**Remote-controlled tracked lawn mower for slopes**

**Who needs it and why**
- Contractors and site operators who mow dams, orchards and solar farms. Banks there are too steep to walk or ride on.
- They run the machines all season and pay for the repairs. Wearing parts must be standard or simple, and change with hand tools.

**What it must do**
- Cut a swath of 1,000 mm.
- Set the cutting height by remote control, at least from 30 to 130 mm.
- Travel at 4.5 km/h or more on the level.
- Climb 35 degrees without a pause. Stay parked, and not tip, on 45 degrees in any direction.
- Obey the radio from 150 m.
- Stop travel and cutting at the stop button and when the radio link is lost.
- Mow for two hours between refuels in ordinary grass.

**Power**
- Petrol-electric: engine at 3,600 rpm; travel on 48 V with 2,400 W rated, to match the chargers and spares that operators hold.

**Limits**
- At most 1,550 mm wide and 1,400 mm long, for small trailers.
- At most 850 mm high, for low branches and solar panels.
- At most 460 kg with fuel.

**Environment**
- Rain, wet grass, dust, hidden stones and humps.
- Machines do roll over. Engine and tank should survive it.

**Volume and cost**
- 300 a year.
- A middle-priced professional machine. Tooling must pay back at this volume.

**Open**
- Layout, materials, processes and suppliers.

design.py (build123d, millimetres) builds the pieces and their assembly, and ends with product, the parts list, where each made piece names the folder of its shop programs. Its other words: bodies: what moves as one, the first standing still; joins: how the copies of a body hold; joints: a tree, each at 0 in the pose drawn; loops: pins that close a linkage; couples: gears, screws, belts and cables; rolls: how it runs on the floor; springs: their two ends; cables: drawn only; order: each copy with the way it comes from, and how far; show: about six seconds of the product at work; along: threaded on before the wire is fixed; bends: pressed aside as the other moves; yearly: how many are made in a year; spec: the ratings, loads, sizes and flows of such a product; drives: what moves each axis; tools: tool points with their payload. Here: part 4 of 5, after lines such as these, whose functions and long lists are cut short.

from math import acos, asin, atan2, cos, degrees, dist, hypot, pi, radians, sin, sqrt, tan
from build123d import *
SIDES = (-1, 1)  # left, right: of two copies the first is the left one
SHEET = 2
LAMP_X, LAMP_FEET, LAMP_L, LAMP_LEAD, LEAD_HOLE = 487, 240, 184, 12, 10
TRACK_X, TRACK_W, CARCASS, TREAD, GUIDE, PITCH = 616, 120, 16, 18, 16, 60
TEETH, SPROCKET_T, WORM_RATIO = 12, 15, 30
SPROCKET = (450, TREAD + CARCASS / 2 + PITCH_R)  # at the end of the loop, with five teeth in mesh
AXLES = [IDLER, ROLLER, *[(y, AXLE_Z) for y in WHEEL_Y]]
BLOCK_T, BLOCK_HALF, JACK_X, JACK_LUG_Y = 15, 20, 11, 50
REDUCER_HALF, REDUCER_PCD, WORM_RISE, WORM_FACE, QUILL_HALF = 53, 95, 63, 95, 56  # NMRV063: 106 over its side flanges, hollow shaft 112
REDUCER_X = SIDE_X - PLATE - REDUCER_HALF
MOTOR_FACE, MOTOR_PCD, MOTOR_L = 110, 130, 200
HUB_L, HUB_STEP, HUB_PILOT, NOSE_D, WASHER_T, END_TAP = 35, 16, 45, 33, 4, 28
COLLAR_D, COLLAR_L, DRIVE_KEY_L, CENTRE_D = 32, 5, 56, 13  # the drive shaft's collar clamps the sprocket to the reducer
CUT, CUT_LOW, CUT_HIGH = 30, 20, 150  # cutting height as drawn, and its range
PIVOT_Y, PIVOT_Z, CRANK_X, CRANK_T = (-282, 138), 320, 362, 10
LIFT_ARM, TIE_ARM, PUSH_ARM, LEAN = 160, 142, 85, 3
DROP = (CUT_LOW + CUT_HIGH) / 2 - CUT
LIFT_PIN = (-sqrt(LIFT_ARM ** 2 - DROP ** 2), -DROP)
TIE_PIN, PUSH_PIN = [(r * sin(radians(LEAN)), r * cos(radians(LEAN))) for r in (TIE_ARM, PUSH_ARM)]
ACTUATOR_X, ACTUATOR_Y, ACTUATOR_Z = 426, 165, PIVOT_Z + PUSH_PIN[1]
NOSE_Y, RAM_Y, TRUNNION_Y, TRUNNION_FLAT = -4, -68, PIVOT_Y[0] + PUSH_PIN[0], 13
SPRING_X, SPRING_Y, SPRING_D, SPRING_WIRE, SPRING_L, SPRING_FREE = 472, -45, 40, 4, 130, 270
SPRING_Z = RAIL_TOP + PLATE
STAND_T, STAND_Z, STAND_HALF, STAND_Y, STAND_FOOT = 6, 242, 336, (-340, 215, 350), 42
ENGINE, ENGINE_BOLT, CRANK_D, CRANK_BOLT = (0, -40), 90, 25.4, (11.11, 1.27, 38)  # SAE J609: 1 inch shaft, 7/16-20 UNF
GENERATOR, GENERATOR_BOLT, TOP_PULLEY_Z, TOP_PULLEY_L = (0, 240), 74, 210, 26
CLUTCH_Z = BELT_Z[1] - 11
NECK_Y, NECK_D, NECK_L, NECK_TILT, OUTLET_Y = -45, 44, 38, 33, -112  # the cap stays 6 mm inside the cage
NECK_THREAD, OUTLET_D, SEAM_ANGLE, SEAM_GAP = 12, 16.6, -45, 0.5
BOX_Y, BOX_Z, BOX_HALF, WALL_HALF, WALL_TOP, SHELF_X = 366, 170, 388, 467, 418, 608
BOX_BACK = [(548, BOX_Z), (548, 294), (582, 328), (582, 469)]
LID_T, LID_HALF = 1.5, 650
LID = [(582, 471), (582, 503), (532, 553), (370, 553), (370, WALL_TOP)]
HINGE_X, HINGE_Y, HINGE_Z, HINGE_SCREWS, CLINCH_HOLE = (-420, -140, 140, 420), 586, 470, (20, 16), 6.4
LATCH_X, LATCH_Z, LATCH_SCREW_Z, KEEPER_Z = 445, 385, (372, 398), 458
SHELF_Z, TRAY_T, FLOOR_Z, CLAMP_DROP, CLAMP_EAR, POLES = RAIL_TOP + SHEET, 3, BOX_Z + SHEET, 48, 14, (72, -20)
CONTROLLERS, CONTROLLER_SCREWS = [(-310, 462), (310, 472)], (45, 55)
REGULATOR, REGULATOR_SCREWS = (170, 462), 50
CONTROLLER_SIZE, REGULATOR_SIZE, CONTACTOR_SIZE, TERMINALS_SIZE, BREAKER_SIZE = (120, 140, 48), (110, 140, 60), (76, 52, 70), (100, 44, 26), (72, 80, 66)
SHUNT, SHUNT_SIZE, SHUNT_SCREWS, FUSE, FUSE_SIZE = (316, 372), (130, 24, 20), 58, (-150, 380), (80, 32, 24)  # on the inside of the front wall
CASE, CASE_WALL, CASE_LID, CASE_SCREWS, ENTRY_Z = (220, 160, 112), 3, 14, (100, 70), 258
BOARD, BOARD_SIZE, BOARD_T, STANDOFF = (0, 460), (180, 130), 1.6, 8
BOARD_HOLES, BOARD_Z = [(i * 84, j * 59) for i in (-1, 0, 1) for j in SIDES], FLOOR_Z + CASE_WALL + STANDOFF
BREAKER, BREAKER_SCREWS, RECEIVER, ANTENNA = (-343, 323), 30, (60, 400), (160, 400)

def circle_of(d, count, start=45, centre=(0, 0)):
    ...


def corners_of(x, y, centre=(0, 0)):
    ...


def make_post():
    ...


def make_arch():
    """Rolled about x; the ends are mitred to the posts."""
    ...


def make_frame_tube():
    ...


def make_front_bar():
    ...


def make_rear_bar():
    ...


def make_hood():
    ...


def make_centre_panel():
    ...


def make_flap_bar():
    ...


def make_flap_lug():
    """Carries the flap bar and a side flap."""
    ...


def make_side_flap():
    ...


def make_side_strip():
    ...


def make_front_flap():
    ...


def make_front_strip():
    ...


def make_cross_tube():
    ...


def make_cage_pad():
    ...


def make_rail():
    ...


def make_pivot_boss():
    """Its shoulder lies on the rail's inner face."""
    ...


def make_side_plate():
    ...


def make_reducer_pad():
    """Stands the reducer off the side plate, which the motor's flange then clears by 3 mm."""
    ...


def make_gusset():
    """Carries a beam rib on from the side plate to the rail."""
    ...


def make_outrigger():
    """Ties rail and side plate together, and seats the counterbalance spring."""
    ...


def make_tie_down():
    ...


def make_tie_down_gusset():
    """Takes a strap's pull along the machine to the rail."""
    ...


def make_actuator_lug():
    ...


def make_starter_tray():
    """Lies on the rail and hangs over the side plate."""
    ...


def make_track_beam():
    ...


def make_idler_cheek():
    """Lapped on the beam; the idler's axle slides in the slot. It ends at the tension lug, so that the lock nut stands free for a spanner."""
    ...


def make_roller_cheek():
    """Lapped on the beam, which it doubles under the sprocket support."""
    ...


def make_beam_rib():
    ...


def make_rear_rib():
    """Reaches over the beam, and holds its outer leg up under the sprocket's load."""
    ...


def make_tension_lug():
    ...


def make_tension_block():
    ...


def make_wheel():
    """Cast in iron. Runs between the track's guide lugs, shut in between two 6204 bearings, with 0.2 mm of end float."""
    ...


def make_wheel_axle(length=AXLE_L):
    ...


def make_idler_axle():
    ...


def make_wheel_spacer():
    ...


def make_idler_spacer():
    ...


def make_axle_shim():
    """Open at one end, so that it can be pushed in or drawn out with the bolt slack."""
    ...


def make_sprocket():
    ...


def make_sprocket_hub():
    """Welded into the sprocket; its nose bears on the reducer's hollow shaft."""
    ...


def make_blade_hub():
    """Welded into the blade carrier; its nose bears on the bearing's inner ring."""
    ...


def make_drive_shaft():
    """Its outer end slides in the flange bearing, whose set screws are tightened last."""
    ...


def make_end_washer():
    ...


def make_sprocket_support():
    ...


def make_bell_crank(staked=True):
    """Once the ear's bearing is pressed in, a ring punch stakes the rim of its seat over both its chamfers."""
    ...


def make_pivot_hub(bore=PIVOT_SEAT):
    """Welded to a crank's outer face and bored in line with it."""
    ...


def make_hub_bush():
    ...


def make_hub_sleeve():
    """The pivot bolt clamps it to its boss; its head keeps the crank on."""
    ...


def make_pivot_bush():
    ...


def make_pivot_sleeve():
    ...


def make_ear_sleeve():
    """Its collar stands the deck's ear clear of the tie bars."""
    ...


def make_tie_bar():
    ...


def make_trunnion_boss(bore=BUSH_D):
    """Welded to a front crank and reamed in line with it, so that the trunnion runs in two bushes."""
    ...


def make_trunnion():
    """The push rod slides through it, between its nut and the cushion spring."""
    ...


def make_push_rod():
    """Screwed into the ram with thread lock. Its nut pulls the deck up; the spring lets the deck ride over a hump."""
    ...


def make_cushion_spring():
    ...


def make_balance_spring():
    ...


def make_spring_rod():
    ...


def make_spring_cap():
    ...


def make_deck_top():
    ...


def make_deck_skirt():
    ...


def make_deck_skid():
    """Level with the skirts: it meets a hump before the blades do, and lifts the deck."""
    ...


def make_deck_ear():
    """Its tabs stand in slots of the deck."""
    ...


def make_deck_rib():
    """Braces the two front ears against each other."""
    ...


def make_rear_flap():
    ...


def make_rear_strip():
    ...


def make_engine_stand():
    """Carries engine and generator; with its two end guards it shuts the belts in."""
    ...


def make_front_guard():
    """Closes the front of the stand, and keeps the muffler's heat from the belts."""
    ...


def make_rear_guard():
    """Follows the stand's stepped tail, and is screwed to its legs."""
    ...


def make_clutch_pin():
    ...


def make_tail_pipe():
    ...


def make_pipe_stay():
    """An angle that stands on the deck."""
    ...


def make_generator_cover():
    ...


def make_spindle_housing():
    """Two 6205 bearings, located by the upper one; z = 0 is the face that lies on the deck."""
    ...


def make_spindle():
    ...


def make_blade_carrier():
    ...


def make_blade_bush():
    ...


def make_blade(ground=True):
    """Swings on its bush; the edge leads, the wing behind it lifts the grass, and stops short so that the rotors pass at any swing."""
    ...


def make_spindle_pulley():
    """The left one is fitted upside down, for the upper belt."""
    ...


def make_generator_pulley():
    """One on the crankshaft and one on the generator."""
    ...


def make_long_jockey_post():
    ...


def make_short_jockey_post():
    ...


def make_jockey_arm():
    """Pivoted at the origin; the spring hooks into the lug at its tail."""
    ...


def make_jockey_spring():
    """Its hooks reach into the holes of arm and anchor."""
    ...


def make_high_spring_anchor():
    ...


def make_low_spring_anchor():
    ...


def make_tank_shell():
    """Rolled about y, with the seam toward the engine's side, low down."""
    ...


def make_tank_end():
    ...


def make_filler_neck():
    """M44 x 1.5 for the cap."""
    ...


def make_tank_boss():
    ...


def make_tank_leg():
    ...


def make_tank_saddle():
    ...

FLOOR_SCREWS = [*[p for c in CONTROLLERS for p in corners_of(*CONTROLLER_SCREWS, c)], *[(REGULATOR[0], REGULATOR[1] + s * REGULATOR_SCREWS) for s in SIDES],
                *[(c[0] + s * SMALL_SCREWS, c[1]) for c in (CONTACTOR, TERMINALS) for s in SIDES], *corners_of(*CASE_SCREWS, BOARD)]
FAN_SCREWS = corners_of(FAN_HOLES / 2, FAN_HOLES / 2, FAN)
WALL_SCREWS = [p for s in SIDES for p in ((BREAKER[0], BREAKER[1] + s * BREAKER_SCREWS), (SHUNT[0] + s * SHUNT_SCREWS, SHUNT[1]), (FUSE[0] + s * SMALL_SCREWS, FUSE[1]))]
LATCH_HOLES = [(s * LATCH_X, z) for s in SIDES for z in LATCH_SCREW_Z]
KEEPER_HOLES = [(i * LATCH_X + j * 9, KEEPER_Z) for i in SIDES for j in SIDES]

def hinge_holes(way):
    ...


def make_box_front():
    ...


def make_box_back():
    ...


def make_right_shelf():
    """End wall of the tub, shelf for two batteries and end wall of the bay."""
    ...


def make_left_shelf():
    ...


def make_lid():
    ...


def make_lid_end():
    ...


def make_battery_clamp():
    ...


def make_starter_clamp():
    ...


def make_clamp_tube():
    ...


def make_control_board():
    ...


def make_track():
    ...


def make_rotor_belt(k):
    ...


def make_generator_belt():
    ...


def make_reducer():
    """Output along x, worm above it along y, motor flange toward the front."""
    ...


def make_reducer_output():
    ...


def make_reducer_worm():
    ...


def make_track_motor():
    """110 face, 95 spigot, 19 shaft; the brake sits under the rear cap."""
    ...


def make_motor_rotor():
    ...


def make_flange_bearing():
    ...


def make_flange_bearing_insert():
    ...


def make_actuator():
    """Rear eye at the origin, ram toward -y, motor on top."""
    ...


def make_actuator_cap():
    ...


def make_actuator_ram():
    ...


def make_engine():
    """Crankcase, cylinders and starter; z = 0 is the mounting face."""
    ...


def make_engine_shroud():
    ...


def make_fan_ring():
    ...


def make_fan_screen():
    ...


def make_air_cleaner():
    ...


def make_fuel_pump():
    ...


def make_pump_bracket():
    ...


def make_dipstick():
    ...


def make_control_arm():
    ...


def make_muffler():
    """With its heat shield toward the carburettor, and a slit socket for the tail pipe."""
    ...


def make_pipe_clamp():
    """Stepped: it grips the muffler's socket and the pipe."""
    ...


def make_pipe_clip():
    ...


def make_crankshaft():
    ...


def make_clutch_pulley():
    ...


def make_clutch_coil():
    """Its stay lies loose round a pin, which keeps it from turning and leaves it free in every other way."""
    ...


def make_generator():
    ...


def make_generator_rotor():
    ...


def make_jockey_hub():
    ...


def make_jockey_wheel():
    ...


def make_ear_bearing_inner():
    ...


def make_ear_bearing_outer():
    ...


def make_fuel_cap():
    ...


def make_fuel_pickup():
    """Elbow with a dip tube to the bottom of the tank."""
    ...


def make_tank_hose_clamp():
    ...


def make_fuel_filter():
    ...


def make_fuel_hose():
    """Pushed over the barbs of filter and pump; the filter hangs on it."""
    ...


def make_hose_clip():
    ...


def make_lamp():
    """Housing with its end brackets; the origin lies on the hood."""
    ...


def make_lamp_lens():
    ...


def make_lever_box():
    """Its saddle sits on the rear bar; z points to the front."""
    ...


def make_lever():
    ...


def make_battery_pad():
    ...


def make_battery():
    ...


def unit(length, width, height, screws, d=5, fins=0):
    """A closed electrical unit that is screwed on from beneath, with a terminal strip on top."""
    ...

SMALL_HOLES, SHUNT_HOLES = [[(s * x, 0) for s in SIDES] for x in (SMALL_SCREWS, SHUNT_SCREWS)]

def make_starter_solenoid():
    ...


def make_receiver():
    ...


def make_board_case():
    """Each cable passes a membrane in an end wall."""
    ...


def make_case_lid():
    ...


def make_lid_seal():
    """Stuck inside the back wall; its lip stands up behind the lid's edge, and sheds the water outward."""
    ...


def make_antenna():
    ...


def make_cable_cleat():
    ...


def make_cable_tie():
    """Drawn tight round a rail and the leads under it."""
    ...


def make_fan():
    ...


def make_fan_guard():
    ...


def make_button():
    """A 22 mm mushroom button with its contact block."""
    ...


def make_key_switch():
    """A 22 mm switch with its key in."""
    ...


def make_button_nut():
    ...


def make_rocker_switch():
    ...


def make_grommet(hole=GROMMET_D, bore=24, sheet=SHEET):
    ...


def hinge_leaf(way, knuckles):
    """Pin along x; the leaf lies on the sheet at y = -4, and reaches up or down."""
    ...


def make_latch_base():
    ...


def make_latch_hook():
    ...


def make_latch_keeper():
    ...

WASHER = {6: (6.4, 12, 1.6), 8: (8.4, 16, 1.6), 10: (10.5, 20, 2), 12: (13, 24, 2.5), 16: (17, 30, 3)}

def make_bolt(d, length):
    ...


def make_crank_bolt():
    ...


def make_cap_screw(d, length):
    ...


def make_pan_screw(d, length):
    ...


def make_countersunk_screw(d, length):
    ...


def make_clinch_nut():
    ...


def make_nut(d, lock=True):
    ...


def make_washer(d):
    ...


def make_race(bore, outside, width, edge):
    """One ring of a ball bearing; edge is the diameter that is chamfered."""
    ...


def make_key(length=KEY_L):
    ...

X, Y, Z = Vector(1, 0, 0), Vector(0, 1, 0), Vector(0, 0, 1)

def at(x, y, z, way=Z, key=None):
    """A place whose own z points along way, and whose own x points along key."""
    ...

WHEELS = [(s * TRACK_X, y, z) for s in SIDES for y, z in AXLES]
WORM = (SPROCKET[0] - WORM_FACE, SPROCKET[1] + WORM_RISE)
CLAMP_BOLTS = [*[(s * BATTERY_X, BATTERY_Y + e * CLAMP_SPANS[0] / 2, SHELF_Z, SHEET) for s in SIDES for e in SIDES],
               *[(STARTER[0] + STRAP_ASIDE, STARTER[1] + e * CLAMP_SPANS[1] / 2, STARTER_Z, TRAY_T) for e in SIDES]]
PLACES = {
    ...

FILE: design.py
    "Clamp nut": [at(x, y, z - t, -Z) for x, y, z, t in CLAMP_BOLTS],
    "Unit screw": [*[at(*p, BOX_Z, -Z) for p in FLOOR_SCREWS], *[at(x, BOX_Y, z, -Y) for x, z in WALL_SCREWS]],
    "Antenna nut": [at(ANTENNA[0], BOX_BACK[-1][0] - SHEET, ANTENNA[1], -Y)],
    "Hinge screw": [at(x, HINGE_Y, z, Y) for way in SIDES for x, z in hinge_holes(way)],
    "Clinch nut": [*[at(x, BOX_BACK[-1][0] - SHEET, z, -Y) for x, z in hinge_holes(-1)], *[at(x, LID[0][0] - LID_T, z, -Y) for x, z in hinge_holes(1)]],
    "Latch screw": [*[at(x, BOX_Y + SHEET, z, Y) for x, z in LATCH_HOLES], *[at(x, LID[-1][0] + LID_T, z, Y) for x, z in KEEPER_HOLES]],
    "Fan screw": [at(x, BOX_Y - 2, z, -Y) for x, z in FAN_SCREWS],
    "Fan nut": [at(x, BOX_Y + SHEET + 27, z, Y) for x, z in FAN_SCREWS],
    "Case screw": [Pos(*p, FLOOR_Z + CASE[2]) for p in corners_of(*CASE_SCREWS, BOARD)],
    "Board screw": [Pos(BOARD[0] + x, BOARD[1] + y, BOARD_Z + BOARD_T) for x, y in BOARD_HOLES],
}

STANDARD = {
    "End bolt": "ISO4017 M12x30", "Axle bolt": "ISO4017 M12x25", "Idler bolt": "ISO4017 M12x40", "Tension screw": "ISO4017 M10x80", "Tension nut": "ISO4032 M10",
    "Reducer bolt": "ISO4017 M8x25", "Motor screw": "ISO4762 M8x25", "Support washer": "ISO7089 M12", "Support bolt": "ISO4017 M12x35", "Support nut": "ISO10511 M12",
    "Flange washer": "ISO7089 M12", "Flange bolt": "ISO4017 M12x40", "Flange nut": "ISO10511 M12", "Pivot washer": "ISO7089 M12", "Pivot bolt": "ISO4017 M16x55",
    "Ear bolt": "ISO4017 M12x55", "Ear nut": "ISO10511 M12", "Tie bolt": "ISO4017 M12x45", "Tie nut": "ISO10511 M12", "Stay bolt": "ISO4017 M12x80", "Stay nut": "ISO10511 M12",
    "Trunnion bolt": "ISO4017 M12x25", "Actuator bolt": "ISO4017 M12x45", "Actuator nut": "ISO10511 M12", "Cushion washer": "ISO7089 M16", "Push rod nut": "ISO10511 M12",
    "Spring rod nut": "ISO10511 M12", "Cap bolt": "ISO4017 M6x70", "Cap nut": "ISO10511 M6", "Housing bolt": "ISO4017 M10x16", "Blade bolt": "ISO4017 M12x35", "Blade nut": "ISO10511 M12",
    "Stand bolt": "ISO4017 M10x25", "Stand nut": "ISO10511 M10", "Engine bolt": "ISO4017 M10x25",
    "Generator washer": "ISO7089 M10", "Generator bolt": "ISO4017 M10x25", "Clutch bolt": "ISO4017 M8x65", "Clutch nut": "ISO10511 M8", "Cleat screw": "ISO4017 M6x30", "Antenna nut": "ISO4032 M12",
    "Long jockey bolt": "ISO4017 M12x80", "Short jockey bolt": "ISO4017 M12x55", "Jockey axle bolt": "ISO4017 M12x65", "Jockey nut": "ISO10511 M12",
    "Cover screw": "ISO4017 M6x10", "Guard screw": "ISO4017 M6x10", "Pipe bolt": "ISO4017 M8x20", "Pipe nut": "ISO10511 M8",
    "Flap washer": "ISO7089 M8", "Flap bolt": "ISO4017 M8x25", "Flap nut": "ISO10511 M8", "Side flap bolt": "ISO4017 M8x25", "Side flap nut": "ISO10511 M8",
    "Tank bolt": "ISO4017 M8x20", "Tank nut": "ISO10511 M8",
    "Lamp bolt": "ISO4017 M6x16", "Lamp nut": "ISO10511 M6", "Lever screw": "ISO7045 M6x70", "Lever nut": "ISO10511 M6", "Clamp bolt": "ISO4017 M6x140", "Clamp nut": "ISO10511 M6",
    "Unit screw": "ISO7045 M5x10", "Hinge screw": "ISO10642 M5x10", "Latch screw": "ISO7045 M4x6", "Fan screw": "ISO7045 M4x40", "Fan nut": "ISO10511 M4", "Board screw": "ISO7045 M3x6",
    "Case screw": "ISO7045 M4x25",
}
LOCKED = ("End bolt", "Axle bolt", "Idler bolt", "Reducer bolt", "Motor screw", "Pivot bolt", "Trunnion bolt", "Housing bolt", "Engine bolt", "Generator bolt", "Crank bolt",
          "Cover screw", "Guard screw", "Cleat screw", "Hinge screw", "Latch screw")  # screws in tapped holes take medium thread lock
PATCHED = ("Unit screw",)  # thread lock cracks the units' plastic cases, so these screws come with a nylon patch


def standard(name):
    kind, d, length = (*STANDARD[name].replace("x", " ").replace("M", "").split(), 0)[:3]
    d, length = int(d), int(length)
    screws = {"ISO4017": make_bolt, "ISO4762": make_cap_screw, "ISO7045": make_pan_screw, "ISO10642": make_countersunk_screw}
    return screws[kind](d, length) if length else make_washer(d) if kind == "ISO7089" else make_nut(d, kind == "ISO10511")


def copies(name, piece):
    return [place * piece for place in PLACES[name]]


if __name__ == "__main__":
    assembly = Compound(children=[
        *copies("Post", make_post()),  # Post
        *copies("Arch", make_arch()),  # Arch
        *copies("Frame tube", make_frame_tube()),  # Frame tube
        *copies("Front bar", make_front_bar()),  # Front bar
        *copies("Rear bar", make_rear_bar()),  # Rear bar
        *copies("Hood", make_hood()),  # Hood
        *copies("Centre panel", make_centre_panel()),  # Centre panel
        *copies("Flap bar", make_flap_bar()),  # Flap bar
        *copies("Flap lug", make_flap_lug()),  # Flap lug
        *copies("Side flap", make_side_flap()),  # Side flap
        *copies("Side strip", make_side_strip()),  # Side strip
        *copies("Front flap", make_front_flap()),  # Front flap
        *copies("Front strip", make_front_strip()),  # Front strip
        *copies("Cross tube", make_cross_tube()),  # Cross tube
        *copies("Cage pad", make_cage_pad()),  # Cage pad
        *copies("Rail", make_rail()),  # Rail
        *copies("Pivot boss", make_pivot_boss()),  # Pivot boss
        *copies("Side plate", make_side_plate()),  # Side plate
        *copies("Reducer pad", make_reducer_pad()),  # Reducer pad
        *copies("Gusset", make_gusset()),  # Gusset
        *copies("Outrigger", make_outrigger()),  # Outrigger
        *copies("Tie down", make_tie_down()),  # Tie down
        *copies("Tie down gusset", make_tie_down_gusset()),  # Tie down gusset
        *copies("Actuator lug", make_actuator_lug()),  # Actuator lug
        *copies("Starter tray", make_starter_tray()),  # Starter tray
        *copies("Track beam", make_track_beam()),  # Track beam
        *copies("Beam rib", make_beam_rib()),  # Beam rib
        *copies("Rear rib", make_rear_rib()),  # Rear rib
        *copies("Idler cheek", make_idler_cheek()),  # Idler cheek
        *copies("Roller cheek", make_roller_cheek()),  # Roller cheek
        *copies("Tension lug", make_tension_lug()),  # Tension lug
        *copies("Tension block", make_tension_block()),  # Tension block
        *copies("Wheel", make_wheel()),  # Wheel
        *copies("Wheel axle", make_wheel_axle()),  # Wheel axle
        *copies("Idler axle", make_idler_axle()),  # Idler axle
        *copies("Wheel spacer", make_wheel_spacer()),  # Wheel spacer
        *copies("Idler spacer", make_idler_spacer()),  # Idler spacer
        *copies("Axle shim", make_axle_shim()),  # Axle shim
        *copies("Sprocket", make_sprocket()),  # Sprocket
        *copies("Sprocket hub", make_sprocket_hub()),  # Sprocket hub
        *copies("Blade hub", make_blade_hub()),  # Blade hub
        *copies("Drive shaft", make_drive_shaft()),  # Drive shaft
        *copies("End washer", make_end_washer()),  # End washer
        *copies("Sprocket support", make_sprocket_support()),  # Sprocket support
        *copies("Bell crank", make_bell_crank()),  # Bell crank
        *copies("Pivot hub", make_pivot_hub()),  # Pivot hub
        *copies("Hub bush", make_hub_bush()),  # Hub bush
        *copies("Hub sleeve", make_hub_sleeve()),  # Hub sleeve
        *copies("Pivot bush", make_pivot_bush()),  # Pivot bush
        *copies("Pivot sleeve", make_pivot_sleeve()),  # Pivot sleeve
        *copies("Ear sleeve", make_ear_sleeve()),  # Ear sleeve
        *copies("Tie bar", make_tie_bar()),  # Tie bar
        *copies("Trunnion boss", make_trunnion_boss()),  # Trunnion boss
        *copies("Trunnion", make_trunnion()),  # Trunnion
        *copies("Push rod", make_push_rod()),  # Push rod
        *copies("Cushion spring", make_cushion_spring()),  # Cushion spring
        *copies("Balance spring", make_balance_spring()),  # Balance spring
        *copies("Spring rod", make_spring_rod()),  # Spring rod
        *copies("Spring cap", make_spring_cap()),  # Spring cap
        *copies("Deck top", make_deck_top()),  # Deck top
        *copies("Deck skirt", make_deck_skirt()),  # Deck skirt
        *copies("Deck skid", make_deck_skid()),  # Deck skid
        *copies("Deck ear", make_deck_ear()),  # Deck ear
        *copies("Deck rib", make_deck_rib()),  # Deck rib
        *copies("Rear flap", make_rear_flap()),  # Rear flap
        *copies("Rear strip", make_rear_strip()),  # Rear strip
        *copies("Engine stand", make_engine_stand()),  # Engine stand
        *copies("Front guard", make_front_guard()),  # Front guard
        *copies("Rear guard", make_rear_guard()),  # Rear guard
        *copies("Clutch pin", make_clutch_pin()),  # Clutch pin
        *copies("Tail pipe", make_tail_pipe()),  # Tail pipe
        *copies("Pipe stay", make_pipe_stay()),  # Pipe stay
        *copies("Generator cover", make_generator_cover()),  # Generator cover
        *copies("Spindle housing", make_spindle_housing()),  # Spindle housing
        *copies("Spindle", make_spindle()),  # Spindle
        *copies("Blade carrier", make_blade_carrier()),  # Blade carrier
        *copies("Blade bush", make_blade_bush()),  # Blade bush
        *copies("Blade", make_blade()),  # Blade
        *copies("Spindle pulley", make_spindle_pulley()),  # Spindle pulley
        *copies("Generator pulley", make_generator_pulley()),  # Generator pulley
        *copies("Long jockey post", make_long_jockey_post()),  # Long jockey post
        *copies("Short jockey post", make_short_jockey_post()),  # Short jockey post
        *copies("Jockey arm", make_jockey_arm()),  # Jockey arm
        *copies("Jockey spring", make_jockey_spring()),  # Jockey spring
        *copies("High spring anchor", make_high_spring_anchor()),  # High spring anchor
        *copies("Low spring anchor", make_low_spring_anchor()),  # Low spring anchor
        *copies("Tank shell", make_tank_shell()),  # Tank shell
        *copies("Tank end", make_tank_end()),  # Tank end
        *copies("Filler neck", make_filler_neck()),  # Filler neck
        *copies("Tank boss", make_tank_boss()),  # Tank boss
        *copies("Tank leg", make_tank_leg()),  # Tank leg
        *copies("Tank saddle", make_tank_saddle()),  # Tank saddle
        *copies("Box front", make_box_front()),  # Box front
        *copies("Box back", make_box_back()),  # Box back
        *copies("Left shelf", make_left_shelf()),  # Left shelf
        *copies("Right shelf", make_right_shelf()),  # Right shelf
        *copies("Lid", make_lid()),  # Lid
        *copies("Lid end", make_lid_end()),  # Lid end
        *copies("Battery clamp", make_battery_clamp()),  # Battery clamp
        *copies("Starter clamp", make_starter_clamp()),  # Starter clamp
        *copies("Battery pad", make_battery_pad()),  # Battery pad
        *copies("Clamp tube", make_clamp_tube()),  # Clamp tube
        *copies("Control board", make_control_board()),  # Control board
        *copies("Track", make_track()),  # Track
        *copies("Left belt", make_rotor_belt(0)),  # Left belt
        *copies("Right belt", make_rotor_belt(1)),  # Right belt
        *copies("Generator belt", make_generator_belt()),  # Generator belt
        *copies("Reducer", make_reducer()),  # Reducer
        *copies("Reducer output", make_reducer_output()),  # Reducer output
        *copies("Reducer worm", make_reducer_worm()),  # Reducer worm
        *copies("Track motor", make_track_motor()),  # Track motor
        *copies("Motor rotor", make_motor_rotor()),  # Motor rotor
        *copies("Flange bearing", make_flange_bearing()),  # Flange bearing
        *copies("Flange bearing insert", make_flange_bearing_insert()),  # Flange bearing insert
        *copies("Actuator", make_actuator()),  # Actuator
        *copies("Actuator cap", make_actuator_cap()),  # Actuator cap
        *copies("Actuator ram", make_actuator_ram()),  # Actuator ram
        *copies("Engine", make_engine()),  # Engine
        *copies("Engine shroud", make_engine_shroud()),  # Engine shroud
        *copies("Fan ring", make_fan_ring()),  # Fan ring
        *copies("Fan screen", make_fan_screen()),  # Fan screen
        *copies("Air cleaner", make_air_cleaner()),  # Air cleaner
        *copies("Fuel pump", make_fuel_pump()),  # Fuel pump
        *copies("Pump bracket", make_pump_bracket()),  # Pump bracket
        *copies("Dipstick", make_dipstick()),  # Dipstick
        *copies("Muffler", make_muffler()),  # Muffler
        *copies("Crankshaft", make_crankshaft()),  # Crankshaft
        *copies("Control arm", make_control_arm()),  # Control arm
        *copies("Clutch pulley", make_clutch_pulley()),  # Clutch pulley
        *copies("Clutch coil", make_clutch_coil()),  # Clutch coil
        *copies("Generator", make_generator()),  # Generator
        *copies("Generator rotor", make_generator_rotor()),  # Generator rotor
        *copies("Jockey hub", make_jockey_hub()),  # Jockey hub
        *copies("Jockey wheel", make_jockey_wheel()),  # Jockey wheel
        *copies("Ear bearing inner", make_ear_bearing_inner()),  # Ear bearing inner
        *copies("Ear bearing outer", make_ear_bearing_outer()),  # Ear bearing outer
        *copies("Pipe clamp", make_pipe_clamp()),  # Pipe clamp
        *copies("Pipe clip", make_pipe_clip()),  # Pipe clip
        *copies("Fuel cap", make_fuel_cap()),  # Fuel cap
        *copies("Fuel pickup", make_fuel_pickup()),  # Fuel pickup
        *copies("Tank hose clamp", make_tank_hose_clamp()),  # Tank hose clamp
        *copies("Fuel filter", make_fuel_filter()),  # Fuel filter
        *copies("Fuel hose", make_fuel_hose()),  # Fuel hose
        *copies("Hose clip", make_hose_clip()),  # Hose clip
        *copies("Lamp", make_lamp()),  # Lamp
        *copies("Lamp lens", make_lamp_lens()),  # Lamp lens
        *copies("Lever box", make_lever_box()),  # Lever box
        *copies("Lever", make_lever()),  # Lever
        *copies("Battery", make_battery()),  # Battery
        *copies("Starter battery", make_battery()),  # Starter battery
        *copies("Motor controller", unit(*CONTROLLER_SIZE, corners_of(*CONTROLLER_SCREWS), fins=10)),  # Motor controller
        *copies("Charge regulator", unit(*REGULATOR_SIZE, [(0, s * REGULATOR_SCREWS) for s in SIDES], fins=9)),  # Charge regulator
        *copies("Contactor", unit(*CONTACTOR_SIZE, SMALL_HOLES)),  # Contactor
        *copies("Terminal block", unit(*TERMINALS_SIZE, SMALL_HOLES)),  # Terminal block
        *copies("Breaker", unit(*BREAKER_SIZE, [(0, s * BREAKER_SCREWS) for s in SIDES])),  # Breaker
        *copies("Battery shunt", unit(*SHUNT_SIZE, SHUNT_HOLES)),  # Battery shunt
        *copies("Generator fuse", unit(*FUSE_SIZE, SMALL_HOLES)),  # Generator fuse
        *copies("Board case", make_board_case()),  # Board case
        *copies("Case lid", make_case_lid()),  # Case lid
        *copies("Lid seal", make_lid_seal()),  # Lid seal
        *copies("Starter solenoid", make_starter_solenoid()),  # Starter solenoid
        *copies("Receiver", make_receiver()),  # Receiver
        *copies("Antenna", make_antenna()),  # Antenna
        *copies("Cable cleat", make_cable_cleat()),  # Cable cleat
        *copies("Cable tie", make_cable_tie()),  # Cable tie
        *copies("Fan", make_fan()),  # Fan
        *copies("Fan guard", make_fan_guard()),  # Fan guard
        *copies("Start button", make_button()),  # Start button
        *copies("Stop button", make_button()),  # Stop button
        *copies("Key switch", make_key_switch()),  # Key switch
        *copies("Button nut", make_button_nut()),  # Button nut
        *copies("Lamp switch", make_rocker_switch()),  # Lamp switch
        *copies("Grommet", make_grommet()),  # Grommet

        *copies("Lamp grommet", make_grommet(LEAD_HOLE, 5.5)),  # Lamp grommet
        *copies("Clutch grommet", make_grommet(LEAD_HOLE, 5.5, STAND_T)),  # Clutch grommet
        *copies("Hinge leaf", hinge_leaf(-1, [(-30, -12), (12, 30)])),  # Hinge leaf
        *copies("Hinge lid leaf", hinge_leaf(1, [(-11.9, 11.9)])),  # Hinge lid leaf
        *copies("Latch base", make_latch_base()),  # Latch base
        *copies("Latch hook", make_latch_hook()),  # Latch hook
        *copies("Latch keeper", make_latch_keeper()),  # Latch keeper
        *copies("Wheel bearing inner", make_race(20, 28.6, 14, 20)),  # Wheel bearing inner
        *copies("Wheel bearing outer", make_race(28.7, 47, 14, 47)),  # Wheel bearing outer
        *copies("Spindle bearing inner", make_race(25, 33.6, 15, 25)),  # Spindle bearing inner
        *copies("Spindle bearing outer", make_race(33.7, 52, 15, 52)),  # Spindle bearing outer
        *copies("Drive key", make_key(DRIVE_KEY_L)),  # Drive key
        *copies("Spindle key", make_key()),  # Spindle key
        *copies("End bolt", standard("End bolt")),  # End bolt, thread lock
        *copies("Crank bolt", make_crank_bolt()),  # Crank bolt, thread lock
        *copies("Axle bolt", standard("Axle bolt")),  # Axle bolt, thread lock
        *copies("Idler bolt", standard("Idler bolt")),  # Idler bolt, thread lock
        *copies("Tension screw", standard("Tension screw")),  # Tension screw
        *copies("Tension nut", standard("Tension nut")),  # Tension nut
        *copies("Reducer bolt", standard("Reducer bolt")),  # Reducer bolt, thread lock
        *copies("Motor screw", standard("Motor screw")),  # Motor screw, thread lock
        *copies("Support washer", standard("Support washer")),  # Support washer
        *copies("Support bolt", standard("Support bolt")),  # Support bolt
        *copies("Support nut", standard("Support nut")),  # Support nut
        *copies("Flange washer", standard("Flange washer")),  # Flange washer
        *copies("Flange bolt", standard("Flange bolt")),  # Flange bolt
        *copies("Flange nut", standard("Flange nut")),  # Flange nut
        *copies("Pivot washer", standard("Pivot washer")),  # Pivot washer
        *copies("Pivot bolt", standard("Pivot bolt")),  # Pivot bolt, thread lock
        *copies("Ear bolt", standard("Ear bolt")),  # Ear bolt
        *copies("Ear nut", standard("Ear nut")),  # Ear nut
        *copies("Tie bolt", standard("Tie bolt")),  # Tie bolt
        *copies("Tie nut", standard("Tie nut")),  # Tie nut
        *copies("Stay bolt", standard("Stay bolt")),  # Stay bolt
        *copies("Stay nut", standard("Stay nut")),  # Stay nut
        *copies("Trunnion bolt", standard("Trunnion bolt")),  # Trunnion bolt, thread lock
        *copies("Actuator bolt", standard("Actuator bolt")),  # Actuator bolt
        *copies("Actuator nut", standard("Actuator nut")),  # Actuator nut
        *copies("Cushion washer", standard("Cushion washer")),  # Cushion washer
        *copies("Push rod nut", standard("Push rod nut")),  # Push rod nut
        *copies("Spring rod nut", standard("Spring rod nut")),  # Spring rod nut
        *copies("Cap bolt", standard("Cap bolt")),  # Cap bolt
        *copies("Cap nut", standard("Cap nut")),  # Cap nut
        *copies("Housing bolt", standard("Housing bolt")),  # Housing bolt, thread lock
        *copies("Blade bolt", standard("Blade bolt")),  # Blade bolt
        *copies("Blade nut", standard("Blade nut")),  # Blade nut
        *copies("Stand bolt", standard("Stand bolt")),  # Stand bolt
        *copies("Stand nut", standard("Stand nut")),  # Stand nut
        *copies("Engine bolt", standard("Engine bolt")),  # Engine bolt, thread lock
        *copies("Generator washer", standard("Generator washer")),  # Generator washer
        *copies("Generator bolt", standard("Generator bolt")),  # Generator bolt, thread lock
        *copies("Clutch bolt", standard("Clutch bolt")),  # Clutch bolt
        *copies("Clutch nut", standard("Clutch nut")),  # Clutch nut
        *copies("Long jockey bolt", standard("Long jockey bolt")),  # Long jockey bolt
        *copies("Short jockey bolt", standard("Short jockey bolt")),  # Short jockey bolt
        *copies("Jockey axle bolt", standard("Jockey axle bolt")),  # Jockey axle bolt
        *copies("Jockey nut", standard("Jockey nut")),  # Jockey nut
        *copies("Cleat screw", standard("Cleat screw")),  # Cleat screw, thread lock
        *copies("Cover screw", standard("Cover screw")),  # Cover screw, thread lock
        *copies("Guard screw", standard("Guard screw")),  # Guard screw, thread lock
        *copies("Pipe bolt", standard("Pipe bolt")),  # Pipe bolt
        *copies("Pipe nut", standard("Pipe nut")),  # Pipe nut
        *copies("Flap washer", standard("Flap washer")),  # Flap washer
        *copies("Flap bolt", standard("Flap bolt")),  # Flap bolt
        *copies("Flap nut", standard("Flap nut")),  # Flap nut
        *copies("Side flap bolt", standard("Side flap bolt")),  # Side flap bolt
        *copies("Side flap nut", standard("Side flap nut")),  # Side flap nut
        *copies("Tank bolt", standard("Tank bolt")),  # Tank bolt
        *copies("Tank nut", standard("Tank nut")),  # Tank nut
        *copies("Lamp bolt", standard("Lamp bolt")),  # Lamp bolt
        *copies("Lamp nut", standard("Lamp nut")),  # Lamp nut
        *copies("Lever screw", standard("Lever screw")),  # Lever screw
        *copies("Lever nut", standard("Lever nut")),  # Lever nut
        *copies("Clamp bolt", standard("Clamp bolt")),  # Clamp bolt
        *copies("Clamp nut", standard("Clamp nut")),  # Clamp nut
        *copies("Unit screw", standard("Unit screw")),  # Unit screw, nylon patch
        *copies("Antenna nut", standard("Antenna nut")),  # Antenna nut
        *copies("Hinge screw", standard("Hinge screw")),  # Hinge screw, thread lock
        *copies("Clinch nut", make_clinch_nut()),  # Clinch nut
        *copies("Latch screw", standard("Latch screw")),  # Latch screw, thread lock
        *copies("Fan screw", standard("Fan screw")),  # Fan screw
        *copies("Fan nut", standard("Fan nut")),  # Fan nut
        *copies("Case screw", standard("Case screw")),  # Case screw
        *copies("Board screw", standard("Board screw")),  # Board screw
    ])


def named(piece):
    return piece + ", thread lock" * (piece in LOCKED) + ", nylon patch" * (piece in PATCHED)


def some(piece, *numbers):
    return [f"{named(piece)}-{k}" for k in numbers]


def all_of(*pieces):
    return [c for p in pieces for c in some(p, *range(1, len(PLACES[p]) + 1))]


def same(k, *pieces):
    return [c for p in pieces for c in some(p, k)]


def share(piece, k, parts):
    """The k-th of so many equal runs of a piece's copies."""
    n = len(PLACES[piece]) // parts
    return some(piece, *range((k - 1) * n + 1, k * n + 1))


def made(material, finish, *names, **more):
    return {n: {"folder": n.lower().replace(" ", "_"), "material": material, "finish": finish, **more} for n in names}


def bought(name, material, finish, grams, **more):
    return {"bought": name, "material": material, "finish": finish, "grams": grams, **more}


def tapped(d, holes, way, depth):
    pitch = {3: 0.5, 4: 0.7, 5: 0.8, 8: 1.25, 10: 1.5, CRANK_BOLT[0]: CRANK_BOLT[1], 12: 1.75, 22: 1, 44: 1.5}[d]
    return [{"male": False, "d": d, "pitch": pitch, "from": list(p), "to": list(Vector(p) + way * depth)} for p in holes]


def floor_taps(holes):
    return tapped(5, [(*p, 0) for p in holes], Z, 12)


RED, GOLD, STEEL = "#d9162f paint", "#b9a55e zinc steel", "mild steel S235"
ALLOY, BLACK, GREY = "aluminium A380", "black plastic", "#3f474c plastic"
THE_ENGINE = "764 cc V-twin petrol engine, vertical shaft, 19.9 kW at 3600 rpm, with electric starter, 12 V 15 A rectifier-regulator, and shielded muffler with spark arrester"
THE_REDUCER = f"NMRV063 worm reducer {WORM_RATIO}:1, synthetic oil bath and FKM lip seals"
THE_MOTOR = "brushless DC motor 48 V 1200 W 1500 rpm, 7.64 N m at 64 A, top speed 3600 rpm, with Hall encoder and 8 N m spring-applied brake"
THE_ACTUATOR = "linear actuator 12 V 3000 N, 64 mm stroke, self-locking screw, limit switches and potentiometer"
THE_CLUTCH = "electromagnetic blade clutch with brake, 12 V 50 W, two B grooves"
THE_GENERATOR = "permanent-magnet generator 5 kW 56 V three-phase, 3600 rpm"
THE_JOCKEY, THE_LAMP, THE_LEVER = "V-idler pulley 125 mm, section B, with sealed ball bearing", "LED light bar 12 V 18 W, IP67", "engine control lever with friction pivot"
THE_CASE = "IP65 case 220 x 160 x 112 with gasketed lid and membrane cable entries"
THE_HINGE, THE_LATCH, THE_FLANGE = "torque hinge 60 mm, 2 N m", "over-centre toggle latch", "UCFL205 flange bearing unit with set screws"

BUTTON_THREAD = [{"male": True, "d": 22, "pitch": 1, "from": [0, 0, 0], "to": [0, 0, -14]}]

pieces = {
    **made(STEEL, RED, "Post", "Arch", "Frame tube", "Front bar", "Rear bar", "Hood", "Centre panel", "Flap bar", "Flap lug", "Front strip", "Cross tube", "Cage pad", "Rail",
           "Pivot boss", "Side plate", "Gusset", "Outrigger", "Tie down", "Actuator lug", "Starter tray", "Track beam", "Beam rib", "Idler cheek", "Sprocket support", "Deck top", "Deck skirt",
           "Deck ear", "Deck rib", "Rear strip", "Engine stand", "Generator cover", "Tank shell", "Tank end", "Tank boss", "Tank leg", "Tank saddle", "Box front", "Box back", "Left shelf",
           "Right shelf", "Lid", "Lid end", "Side strip", "Reducer pad", "Tie down gusset", "Rear rib", "Roller cheek", "Deck skid", "High spring anchor", "Low spring anchor", "Pipe stay", "Front guard", "Rear guard"),
    **made(STEEL, RED, "Filler neck", threads=[{"male": True, "d": NECK_D, "pitch": 1.5, "from": [0, 0, NECK_L], "to": [0, 0, NECK_L - NECK_THREAD]}]),
    **made(STEEL, RED, "Tension lug", threads=tapped(10, [(0, 0, 0)], Z, BLOCK_T)),
    **made(STEEL, "zinc steel", "Tension block", "End washer", "Clamp tube", "Spring rod", "Jockey arm"),
    **made(STEEL, "black paint", "Battery clamp", "Starter clamp"),
    **made("structural steel S355", GOLD, "Bell crank", set=True),
    **made("structural steel S355", GOLD, "Pivot hub", "Trunnion boss", "Tie bar"),
    **made("structural steel S355", "black paint", "Sprocket", "Sprocket hub", "Blade hub", "Blade carrier", "Spindle housing"),
    **made("free-cutting steel 11SMnPb30", "zinc steel", "Wheel spacer", "Idler spacer", "Long jockey post", "Short jockey post", "Spring cap", "Clutch pin"),
    **made("steel C45", "zinc steel", "Hub sleeve", "Pivot sleeve", "Ear sleeve", "Trunnion", "Push rod", "Blade bush"),
    **made("steel C45", "blackened steel", "Wheel axle", "Idler axle", "Drive shaft", "Spindle"),
    **made("alloy steel 42CrMo4", "black paint", "Blade"),
    **made("aluminium 6061-T6", "aluminium", "Spindle pulley", "Generator pulley"),
    **made("phosphor bronze", "bronze", "Hub bush", "Pivot bush"),
    **made("cast iron", "black paint", "Wheel"),
    **made("stainless steel 304", "stainless steel", "Axle shim", "Tail pipe"),
    **made("rubber NR", "black rubber", "Front flap", "Side flap", "Rear flap"),
    **made("spring steel", "#b3122a paint", "Cushion spring"),
    **made("spring steel", GOLD, "Balance spring", "Jockey spring"),
    **made("FR4", "green plastic", "Control board"),
    **{named(name): {"bought": size} for name, size in STANDARD.items()},
    "Track": bought("rubber track 120 x 60 x 41, steel-corded, with steel drive links", "rubber NR", "black rubber", 10250),
    "Left belt": bought("cogged aramid V-belt BX42, 1110 long", "rubber CR", "black rubber", 200),
    "Right belt": bought("cogged aramid V-belt BX38, 1008 long", "rubber CR", "black rubber", 180),
    "Generator belt": bought("cogged V-belt BX34, 905 long", "rubber CR", "black rubber", 160),
    "Reducer": bought(THE_REDUCER, ALLOY, "#55595c paint", 3800, threads=[
        *[t for s in SIDES for t in tapped(8, [(s * REDUCER_HALF, *p) for p in circle_of(REDUCER_PCD, 4)], -X * s, 18)],
        *tapped(8, [(x, -WORM_FACE, z + WORM_RISE) for x, z in circle_of(MOTOR_PCD, 4)], Y, 14)]),
    "Reducer output": bought(THE_REDUCER, "phosphor bronze", "bronze", 1800),
    "Reducer worm": bought(THE_REDUCER, "case-hardening steel 16MnCr5", "steel", 600),
    "Track motor": bought(THE_MOTOR, ALLOY, "black paint", 6000),
    "Motor rotor": bought(THE_MOTOR, "steel C45", "steel", 2700),
    "Flange bearing": bought(THE_FLANGE, "cast iron", "dark grey paint", 450),
    "Flange bearing insert": bought(THE_FLANGE, "bearing steel 100Cr6", "steel", 190),
    "Actuator": bought(THE_ACTUATOR, ALLOY, "#25232b paint", 1500),
    "Actuator cap": bought(THE_ACTUATOR, ALLOY, "#8e9095 paint", 30),
    "Actuator ram": bought(THE_ACTUATOR, "stainless steel 304", "stainless steel", 300, threads=tapped(12, [(0, 0, 0)], Z, 26)),
    "Engine": bought(THE_ENGINE, ALLOY, "#565b5f paint", 26000, threads=tapped(10, [(*p, 0) for p in corners_of(ENGINE_BOLT, ENGINE_BOLT)], Z, 25)),
    "Engine shroud": bought(THE_ENGINE, "PA6-GF30", GREY, 7000),
    "Fan ring": bought(THE_ENGINE, "PA6-GF30", "#c0202e plastic", 60),
    "Fan screen": bought(THE_ENGINE, "PA6-GF30", BLACK, 150),
    "Air cleaner": bought(THE_ENGINE, "PA6-GF30", GREY, 1800),
    "Fuel pump": bought(THE_ENGINE, "PA6-GF30", BLACK, 100),
    "Pump bracket": bought(THE_ENGINE, STEEL, "zinc steel", 120),
    "Dipstick": bought(THE_ENGINE, "PA6-GF30", "#e8c24a plastic", 100),
    "Control arm": bought(THE_ENGINE, STEEL, "zinc steel", 15),
    "Muffler": bought(THE_ENGINE, STEEL, "black paint", 3900),
    "Crankshaft": bought(THE_ENGINE, "alloy steel 42CrMo4", "steel", 7000, threads=tapped(CRANK_BOLT[0], [(0, 0, CLUTCH_Z + 1 - STAND_Z)], Z, CRANK_BOLT[2])),
    "Clutch pulley": bought(THE_CLUTCH, STEEL, "blackened steel", 3400),
    "Clutch coil": bought(THE_CLUTCH, STEEL, "zinc steel", 1400),
    "Generator": bought(THE_GENERATOR, ALLOY, "aluminium", 9000, threads=tapped(10, [(*p, 0) for p in corners_of(GENERATOR_BOLT, GENERATOR_BOLT)], Z, 18)),
    "Generator rotor": bought(THE_GENERATOR, "steel C45", "steel", 4000, threads=tapped(12, [(0, 0, TOP_PULLEY_Z + 1 - STAND_Z)], Z, END_TAP)),
    "Jockey hub": bought(THE_JOCKEY, "bearing steel 100Cr6", "steel", 120),
    "Jockey wheel": bought(THE_JOCKEY, STEEL, "zinc steel", 480),
    **{f"Ear bearing {ring}": bought("spherical plain bearing GE17 C, PTFE-lined", "bearing steel 100Cr6", "steel", grams) for ring, grams in (("inner", 22), ("outer", 19))},
    "Pipe clamp": bought("stepped exhaust band clamp 38 to 35", "stainless steel 304", "stainless steel", 45),
    "Pipe clip": bought("pipe clip 35 with M8 eye", "stainless steel 304", "stainless steel", 55),
    named("Crank bolt"): bought("hexagon bolt 7/16-20 UNF x 1 1/2, grade 8", "alloy steel 42CrMo4", "zinc steel", 40,
                                threads=[{"male": True, "d": CRANK_BOLT[0], "pitch": CRANK_BOLT[1], "from": [0, 0, 0], "to": [0, 0, -CRANK_BOLT[2]]}]),
    "Fuel cap": bought("fuel cap M44 x 1.5 with gasket, vented through a roll-over valve that a float shuts", "PA6", BLACK, 60, threads=tapped(NECK_D, [(0, 0, 0)], -Z, 14)),
    "Fuel pickup": bought("fuel elbow M10 with anti-siphon valve, sealing ring and dip tube, for 8 mm hose", STEEL, RED, 50,
                          threads=[{"male": True, "d": 10, "pitch": 1.5, "from": [0, 0, 0], "to": [0, 0, -10]}]),
    "Fuel filter": bought("in-line fuel filter for 8 mm hose", "PA6", "#d8d4cc plastic", 25),
    "Fuel hose": bought("fuel hose 7.5 x 12, 150 long", "rubber NBR", "black rubber", 15),
    "Hose clip": bought("spring band clip for a 12 mm hose", "spring steel", "zinc steel", 2),
    "Tank hose clamp": bought("worm-drive hose clamp 10 to 16", "stainless steel 304", "stainless steel", 12),
    "Lamp": bought(THE_LAMP, ALLOY, "black paint", 300),
    "Lamp lens": bought(THE_LAMP, "PC", "#dfe3e8 plastic", 30),
    "Lever box": bought(THE_LEVER, "PA6-GF30", "#33393d plastic", 90),
    "Lever": bought(THE_LEVER, "PA6-GF30", "#d8344a plastic", 25),
    "Battery": bought("sealed lead-acid battery 12 V 20 Ah, four in series for 48 V", "ABS", BLACK, 6400),
    "Starter battery": bought("sealed lead-acid starter battery 12 V 20 Ah", "ABS", "#24272b plastic", 6000),
    "Battery pad": bought("self-adhesive EPDM foam pad 50 x 70 x 4", "foam", "black rubber", 2),
    "Motor controller": bought("brushless motor controller 48 V, 70 A rated, 100 A peak, with supply current limit, brake output, RC input and 12 V enable input", ALLOY, "black paint", 900,
                               threads=floor_taps(corners_of(*CONTROLLER_SCREWS))),
    "Charge regulator": bought("three-phase rectifier and charge regulator 57 V 90 A, which holds the battery's share to 6 A by a shunt", ALLOY, "aluminium", 1200,
                               threads=floor_taps([(0, s * REGULATOR_SCREWS) for s in SIDES])),
    "Battery shunt": bought("current shunt 200 A 50 mV on its base", "PA6-GF30", BLACK, 140, threads=floor_taps(SHUNT_HOLES)),
    "Generator fuse": bought("fuse holder with a 125 A 70 V bolt-down fuse", "PA6-GF30", BLACK, 90, threads=floor_taps(SMALL_HOLES)),
    "Board case": bought(THE_CASE, "ABS", "#c9cbc8 plastic", 400, threads=[
        *floor_taps(corners_of(*CASE_SCREWS)), *tapped(3, [(*p, CASE_WALL + STANDOFF) for p in BOARD_HOLES], -Z, STANDOFF),
        *tapped(4, [(*p, CASE[2] - CASE_LID) for p in corners_of(*CASE_SCREWS)], -Z, 14)]),
    "Case lid": bought(THE_CASE, "ABS", "#c9cbc8 plastic", 140),
    "Lid seal": bought("self-adhesive EPDM lip seal, 1208 long", "rubber EPDM", "black rubber", 45),
    "Contactor": bought("main contactor 48 V 150 A, 12 V coil", "PA6-GF30", BLACK, 450, threads=floor_taps(SMALL_HOLES)),
    "Terminal block": bought("two-pole distribution terminal block 150 A", "PA6-GF30", "white plastic", 200, threads=floor_taps(SMALL_HOLES)),
    "Breaker": bought("two-pole DC circuit breaker, 125 A for 48 V and 40 A for 12 V", "PA6-GF30", "white plastic", 300, threads=floor_taps([(0, s * BREAKER_SCREWS) for s in SIDES])),
    "Starter solenoid": bought("starter solenoid 12 V 150 A", STEEL, GOLD, 180),
    "Receiver": bought("eight-channel 2.4 GHz radio receiver 5 V, PPM output, with antenna socket", "ABS", BLACK, 20),
    "Antenna": bought("flat 2.4 GHz panel antenna 46 x 8 with M12 stud, IP67", "ABS", BLACK, 30, threads=[{"male": True, "d": 12, "pitch": 1.75, "from": [0, 0, 0], "to": [0, 0, -16]}]),
    "Cable cleat": bought("split cable cleat for four leads", "PA6", BLACK, 22),
    "Cable tie": bought("cable tie 4.8 x 250, cut short", "PA6", BLACK, 1),
    "Fan": bought("fan 120 x 25, 12 V 4 W", "PBT-GF30", BLACK, 160),
    "Fan guard": bought("wire fan guard 120", STEEL, "#b98a45 zinc steel", 40),
    "Start button": bought("22 mm green mushroom push button, 3 A", "PA6", "#128a4a plastic", 50, threads=BUTTON_THREAD),
    "Stop button": bought("22 mm latching emergency stop button, two NC contacts, 3 A", "PA6", "red plastic", 60, threads=BUTTON_THREAD),
    "Key switch": bought("22 mm key switch, 10 A, IP65, key free when off", "PA6", BLACK, 55, threads=BUTTON_THREAD),
    "Button nut": bought("lock nut M22 x 1 for a push button", "PA6", BLACK, 3, threads=tapped(22, [(0, 0, 0)], Z, 5)),
    "Lamp switch": {"bought": "SWITCH rocker", "finish": "#7c1620 plastic"},
    "Grommet": bought("open grommet for a 32 mm hole", "rubber EPDM", "black rubber", 6),
    "Lamp grommet": bought("open grommet for a 10 mm hole in 2 mm sheet", "rubber EPDM", "black rubber", 1),
    "Clutch grommet": bought("open grommet for a 10 mm hole in 6 mm plate", "rubber EPDM", "black rubber", 1),
    "Hinge leaf": bought(THE_HINGE, "stainless steel 304", "black paint", 55),
    "Hinge lid leaf": bought(THE_HINGE, "stainless steel 304", "black paint", 50),
    "Latch base": bought(THE_LATCH, "stainless steel 304", "stainless steel", 40, threads=tapped(4, [(0, 0, z - LATCH_Z) for z in LATCH_SCREW_Z], -Y, 5)),
    "Latch hook": bought(THE_LATCH, "stainless steel 304", "stainless steel", 50),
    "Latch keeper": bought("keeper for a toggle catch", "stainless steel 304", "stainless steel", 20, threads=tapped(4, [(s * 9, 0, 0) for s in SIDES], -Y, 5)),
    **{f"Wheel bearing {ring}": bought("ball bearing 6204 2RS", "bearing steel 100Cr6", "steel", grams) for ring, grams in (("inner", 32), ("outer", 74))},
    **{f"Spindle bearing {ring}": bought("ball bearing 6205 2RS C3", "bearing steel 100Cr6", "steel", grams) for ring, grams in (("inner", 40), ("outer", 88))},
    "Drive key": bought("parallel key DIN 6885 A 8 x 7 x 56", "steel C45", "steel", 24),
    "Spindle key": bought("parallel key DIN 6885 A 8 x 7 x 25", "steel C45", "steel", 10),
    "Clinch nut": {"bought": "CLINCH M5"},
}

# Bodies and joints
ENGINE_PARTS = ("Engine", "Engine shroud", "Fan ring", "Fan screen", "Air cleaner", "Fuel pump", "Pump bracket", "Dipstick", "Muffler")
HANDS = ((1, "left", -1), (2, "right", 1))
bodies, joints, loops, couples, drives, springs, bends = {"chassis": []}, [], [], [], [], [], []


def hinge(name, on, members, point, axis, **more):
    """A body, and the hinge of the same name that carries it."""
    bodies[name] = members
    joints.append({"name": name, "type": "hinge", "on": on, "moves": name, "at": list(point), "axis": list(axis), **more})


def pin_at(s, y, pin=(0, 0)):
    return [s * (CRANK_X + CRANK_T / 2), y + pin[0], PIVOT_Z + pin[1]]


def trunnion_bearing(k):
    return [f"Trunnion boss-{k}", *some("Pivot bush", k + 6, k + 4)]


def crank_angle(cut):
    """How far the cranks turn from where they are drawn, for a cutting height."""
    return degrees(asin(DROP / LIFT_ARM) - asin((DROP + CUT - cut) / LIFT_ARM))


def stroke(cut):
    """How far the actuators draw in for a cutting height."""
    lean = radians(LEAN + crank_angle(cut))
    return ACTUATOR_Y - TRUNNION_Y - hypot(ACTUATOR_Y - PIVOT_Y[0] - PUSH_ARM * sin(lean), ACTUATOR_Z - PIVOT_Z - PUSH_ARM * cos(lean))


for k, hand, s in HANDS:
    hinge(f"{hand} track", "chassis", [*same(k, "Sprocket", "Sprocket hub", "Drive shaft", "Reducer output", "Flange bearing insert"),
                                       *same(k, "End washer", "End bolt"), *share("Drive key", k, 2)], (s * TRACK_X, *SPROCKET), X)
    hinge(f"{hand} motor", "chassis", same(k, "Motor rotor", "Reducer worm"), (s * REDUCER_X, *WORM), -Y)
    couples.append({"follows": f"{hand} motor", "drive": f"{hand} track", "ratio": WORM_RATIO, "between": same(k, "Reducer worm", "Reducer output"), "unit": True})
    drives.append({"joint": f"{hand} track", "by": same(k, "Track motor", "Motor rotor"), "rated": 165, "peak": 255, "speed": 720, "brake": True})
    for j, (axle, wheel) in enumerate(zip(AXLES, ("idler", "top roller", "front road wheel", "middle road wheel", "rear road wheel"))):
        n = len(AXLES) * (k - 1) + j + 1
        hinge(f"{hand} {wheel}", "chassis", [f"Wheel-{n}", *share("Wheel bearing outer", n, len(WHEELS))], (s * TRACK_X, *axle), X)
        couples.append({"follows": f"{hand} {wheel}", "drive": f"{hand} track", "between": [f"Wheel-{n}", f"Sprocket-{k}"], "belt": f"Track-{k}"})
    for n, y, end in zip((2 * k - 1, 2 * k), PIVOT_Y, ("front", "rear")):
        hinge(f"{hand} {end} crank", "chassis", [*same(n, "Bell crank", "Pivot hub", "Hub bush", "Pivot bush", "Ear bearing outer"), *(trunnion_bearing(k) if end == "front" else [])], pin_at(s, y), X)
        if n > 1:
            loops.append({"between": ["deck", f"{hand} {end} crank"], "at": pin_at(s, y, LIFT_PIN), "axis": list(X), "type": "ball"})
    hinge(f"{hand} tie", f"{hand} front crank", [*[c for p in ("Tie bar", "Tie bolt", "Tie nut") for c in share(p, k, 2)], *same(k, "Stay bolt", "Stay nut"),
                                                 *some("Pivot sleeve", 2 * k - 1, 2 * k, k + 4)], pin_at(s, PIVOT_Y[0], TIE_PIN), X)
    loops.append({"between": [f"{hand} tie", f"{hand} rear crank"], "at": pin_at(s, PIVOT_Y[1], TIE_PIN), "axis": list(X)})
    hinge(f"{hand} actuator", "chassis", same(k, "Actuator", "Actuator cap"), (s * ACTUATOR_X, ACTUATOR_Y, ACTUATOR_Z), X)
    bodies[f"{hand} ram"] = [*same(k, "Actuator ram", "Push rod", "Cushion washer", "Cushion spring", "Trunnion", "Trunnion bolt", "Push rod nut"), *some("Pivot washer", k + 4, k + 8)]
    joints.append({"name": "lift" if k == 1 else "right lift", "type": "slide", "on": f"{hand} actuator", "moves": f"{hand} ram", "at": [s * ACTUATOR_X, NOSE_Y, ACTUATOR_Z],
                   "axis": list(Y), **({"range": [round(stroke(CUT_LOW), 1), round(stroke(CUT_HIGH), 1)]} if k == 1 else {})})
    loops.append({"between": [f"{hand} ram", f"{hand} front crank"], "at": pin_at(s, PIVOT_Y[0], PUSH_PIN), "axis": list(X)})
    drives.append({"joint": joints[-1]["name"], "by": same(k, "Actuator", "Actuator ram"), "rated": 3000, "peak": 4000, "speed": 5, "brake": True})
    springs.append({"copy": f"Balance spring-{k}", "from": ["chassis", [s * SPRING_X, SPRING_Y, SPRING_Z]], "to": ["deck", [s * SPRING_X, SPRING_Y, SPRING_Z + SPRING_L]]})
    springs.append({"copy": f"Cushion spring-{k}", "from": [f"{hand} ram", [s * ACTUATOR_X, RAM_Y - WASHER[16][2], ACTUATOR_Z]],
                    "to": [f"{hand} ram", [s * ACTUATOR_X, TRUNNION_Y + TRUNNION_FLAT, ACTUATOR_Z]]})

hinge("deck", "left front crank", [
    *all_of("Deck top", "Deck skirt", "Deck skid", "Deck ear", "Deck rib", "Rear flap", "Rear strip", "Engine stand", "Front guard", "Rear guard", "Generator cover",
            "Spindle housing", "Spindle bearing outer", "Long jockey post", "Short jockey post", "High spring anchor", "Low spring anchor", "Jockey spring", "Left belt", "Right belt", "Generator belt",
            *ENGINE_PARTS, "Tail pipe", "Pipe stay", "Pipe clamp", "Pipe clip", "Pipe bolt", "Pipe nut", "Clutch coil", "Clutch pin", "Generator", "Fuel filter", "Fuel hose",
            "Hose clip", "Clutch grommet", "Starter solenoid", "Cable cleat", "Cleat screw", "Generator washer", "Spring rod", "Spring cap", "Spring rod nut", "Cap bolt", "Cap nut",
            "Ear sleeve", "Ear bearing inner", "Ear bolt", "Ear nut", "Housing bolt", "Stand bolt", "Stand nut", "Engine bolt", "Generator bolt", "Clutch bolt", "Clutch nut",
            "Long jockey bolt", "Short jockey bolt", "Cover screw", "Guard screw"),
    *some("End washer", 13, 14), *some("Pivot sleeve", 9, 10), *some("Pivot washer", *range(1, 5), 11, 12), *some("Jockey nut", 3, 4),
    *some("Flap bolt", *range(8, 13)), *some("Flap nut", *range(8, 13))], pin_at(-1, PIVOT_Y[0], LIFT_PIN), X)
hinge("crankshaft", "deck", [*same(1, "Crankshaft", "Clutch pulley", "Generator pulley", "Crank bolt"), "End washer-8"], (*ENGINE, STAND_Z), -Z)
drives.append({"joint": "crankshaft", "by": same(1, "Engine", "Crankshaft"), "rated": 52, "peak": 55, "speed": 21600})
hinge("generator", "deck", ["Generator rotor-1", "Generator pulley-2", *same(7, "End washer", "End bolt")], (*GENERATOR, STAND_Z), -Z)
couples.append({"follows": "generator", "drive": "crankshaft", "between": some("Generator pulley", 2, 1), "belt": "Generator belt-1"})
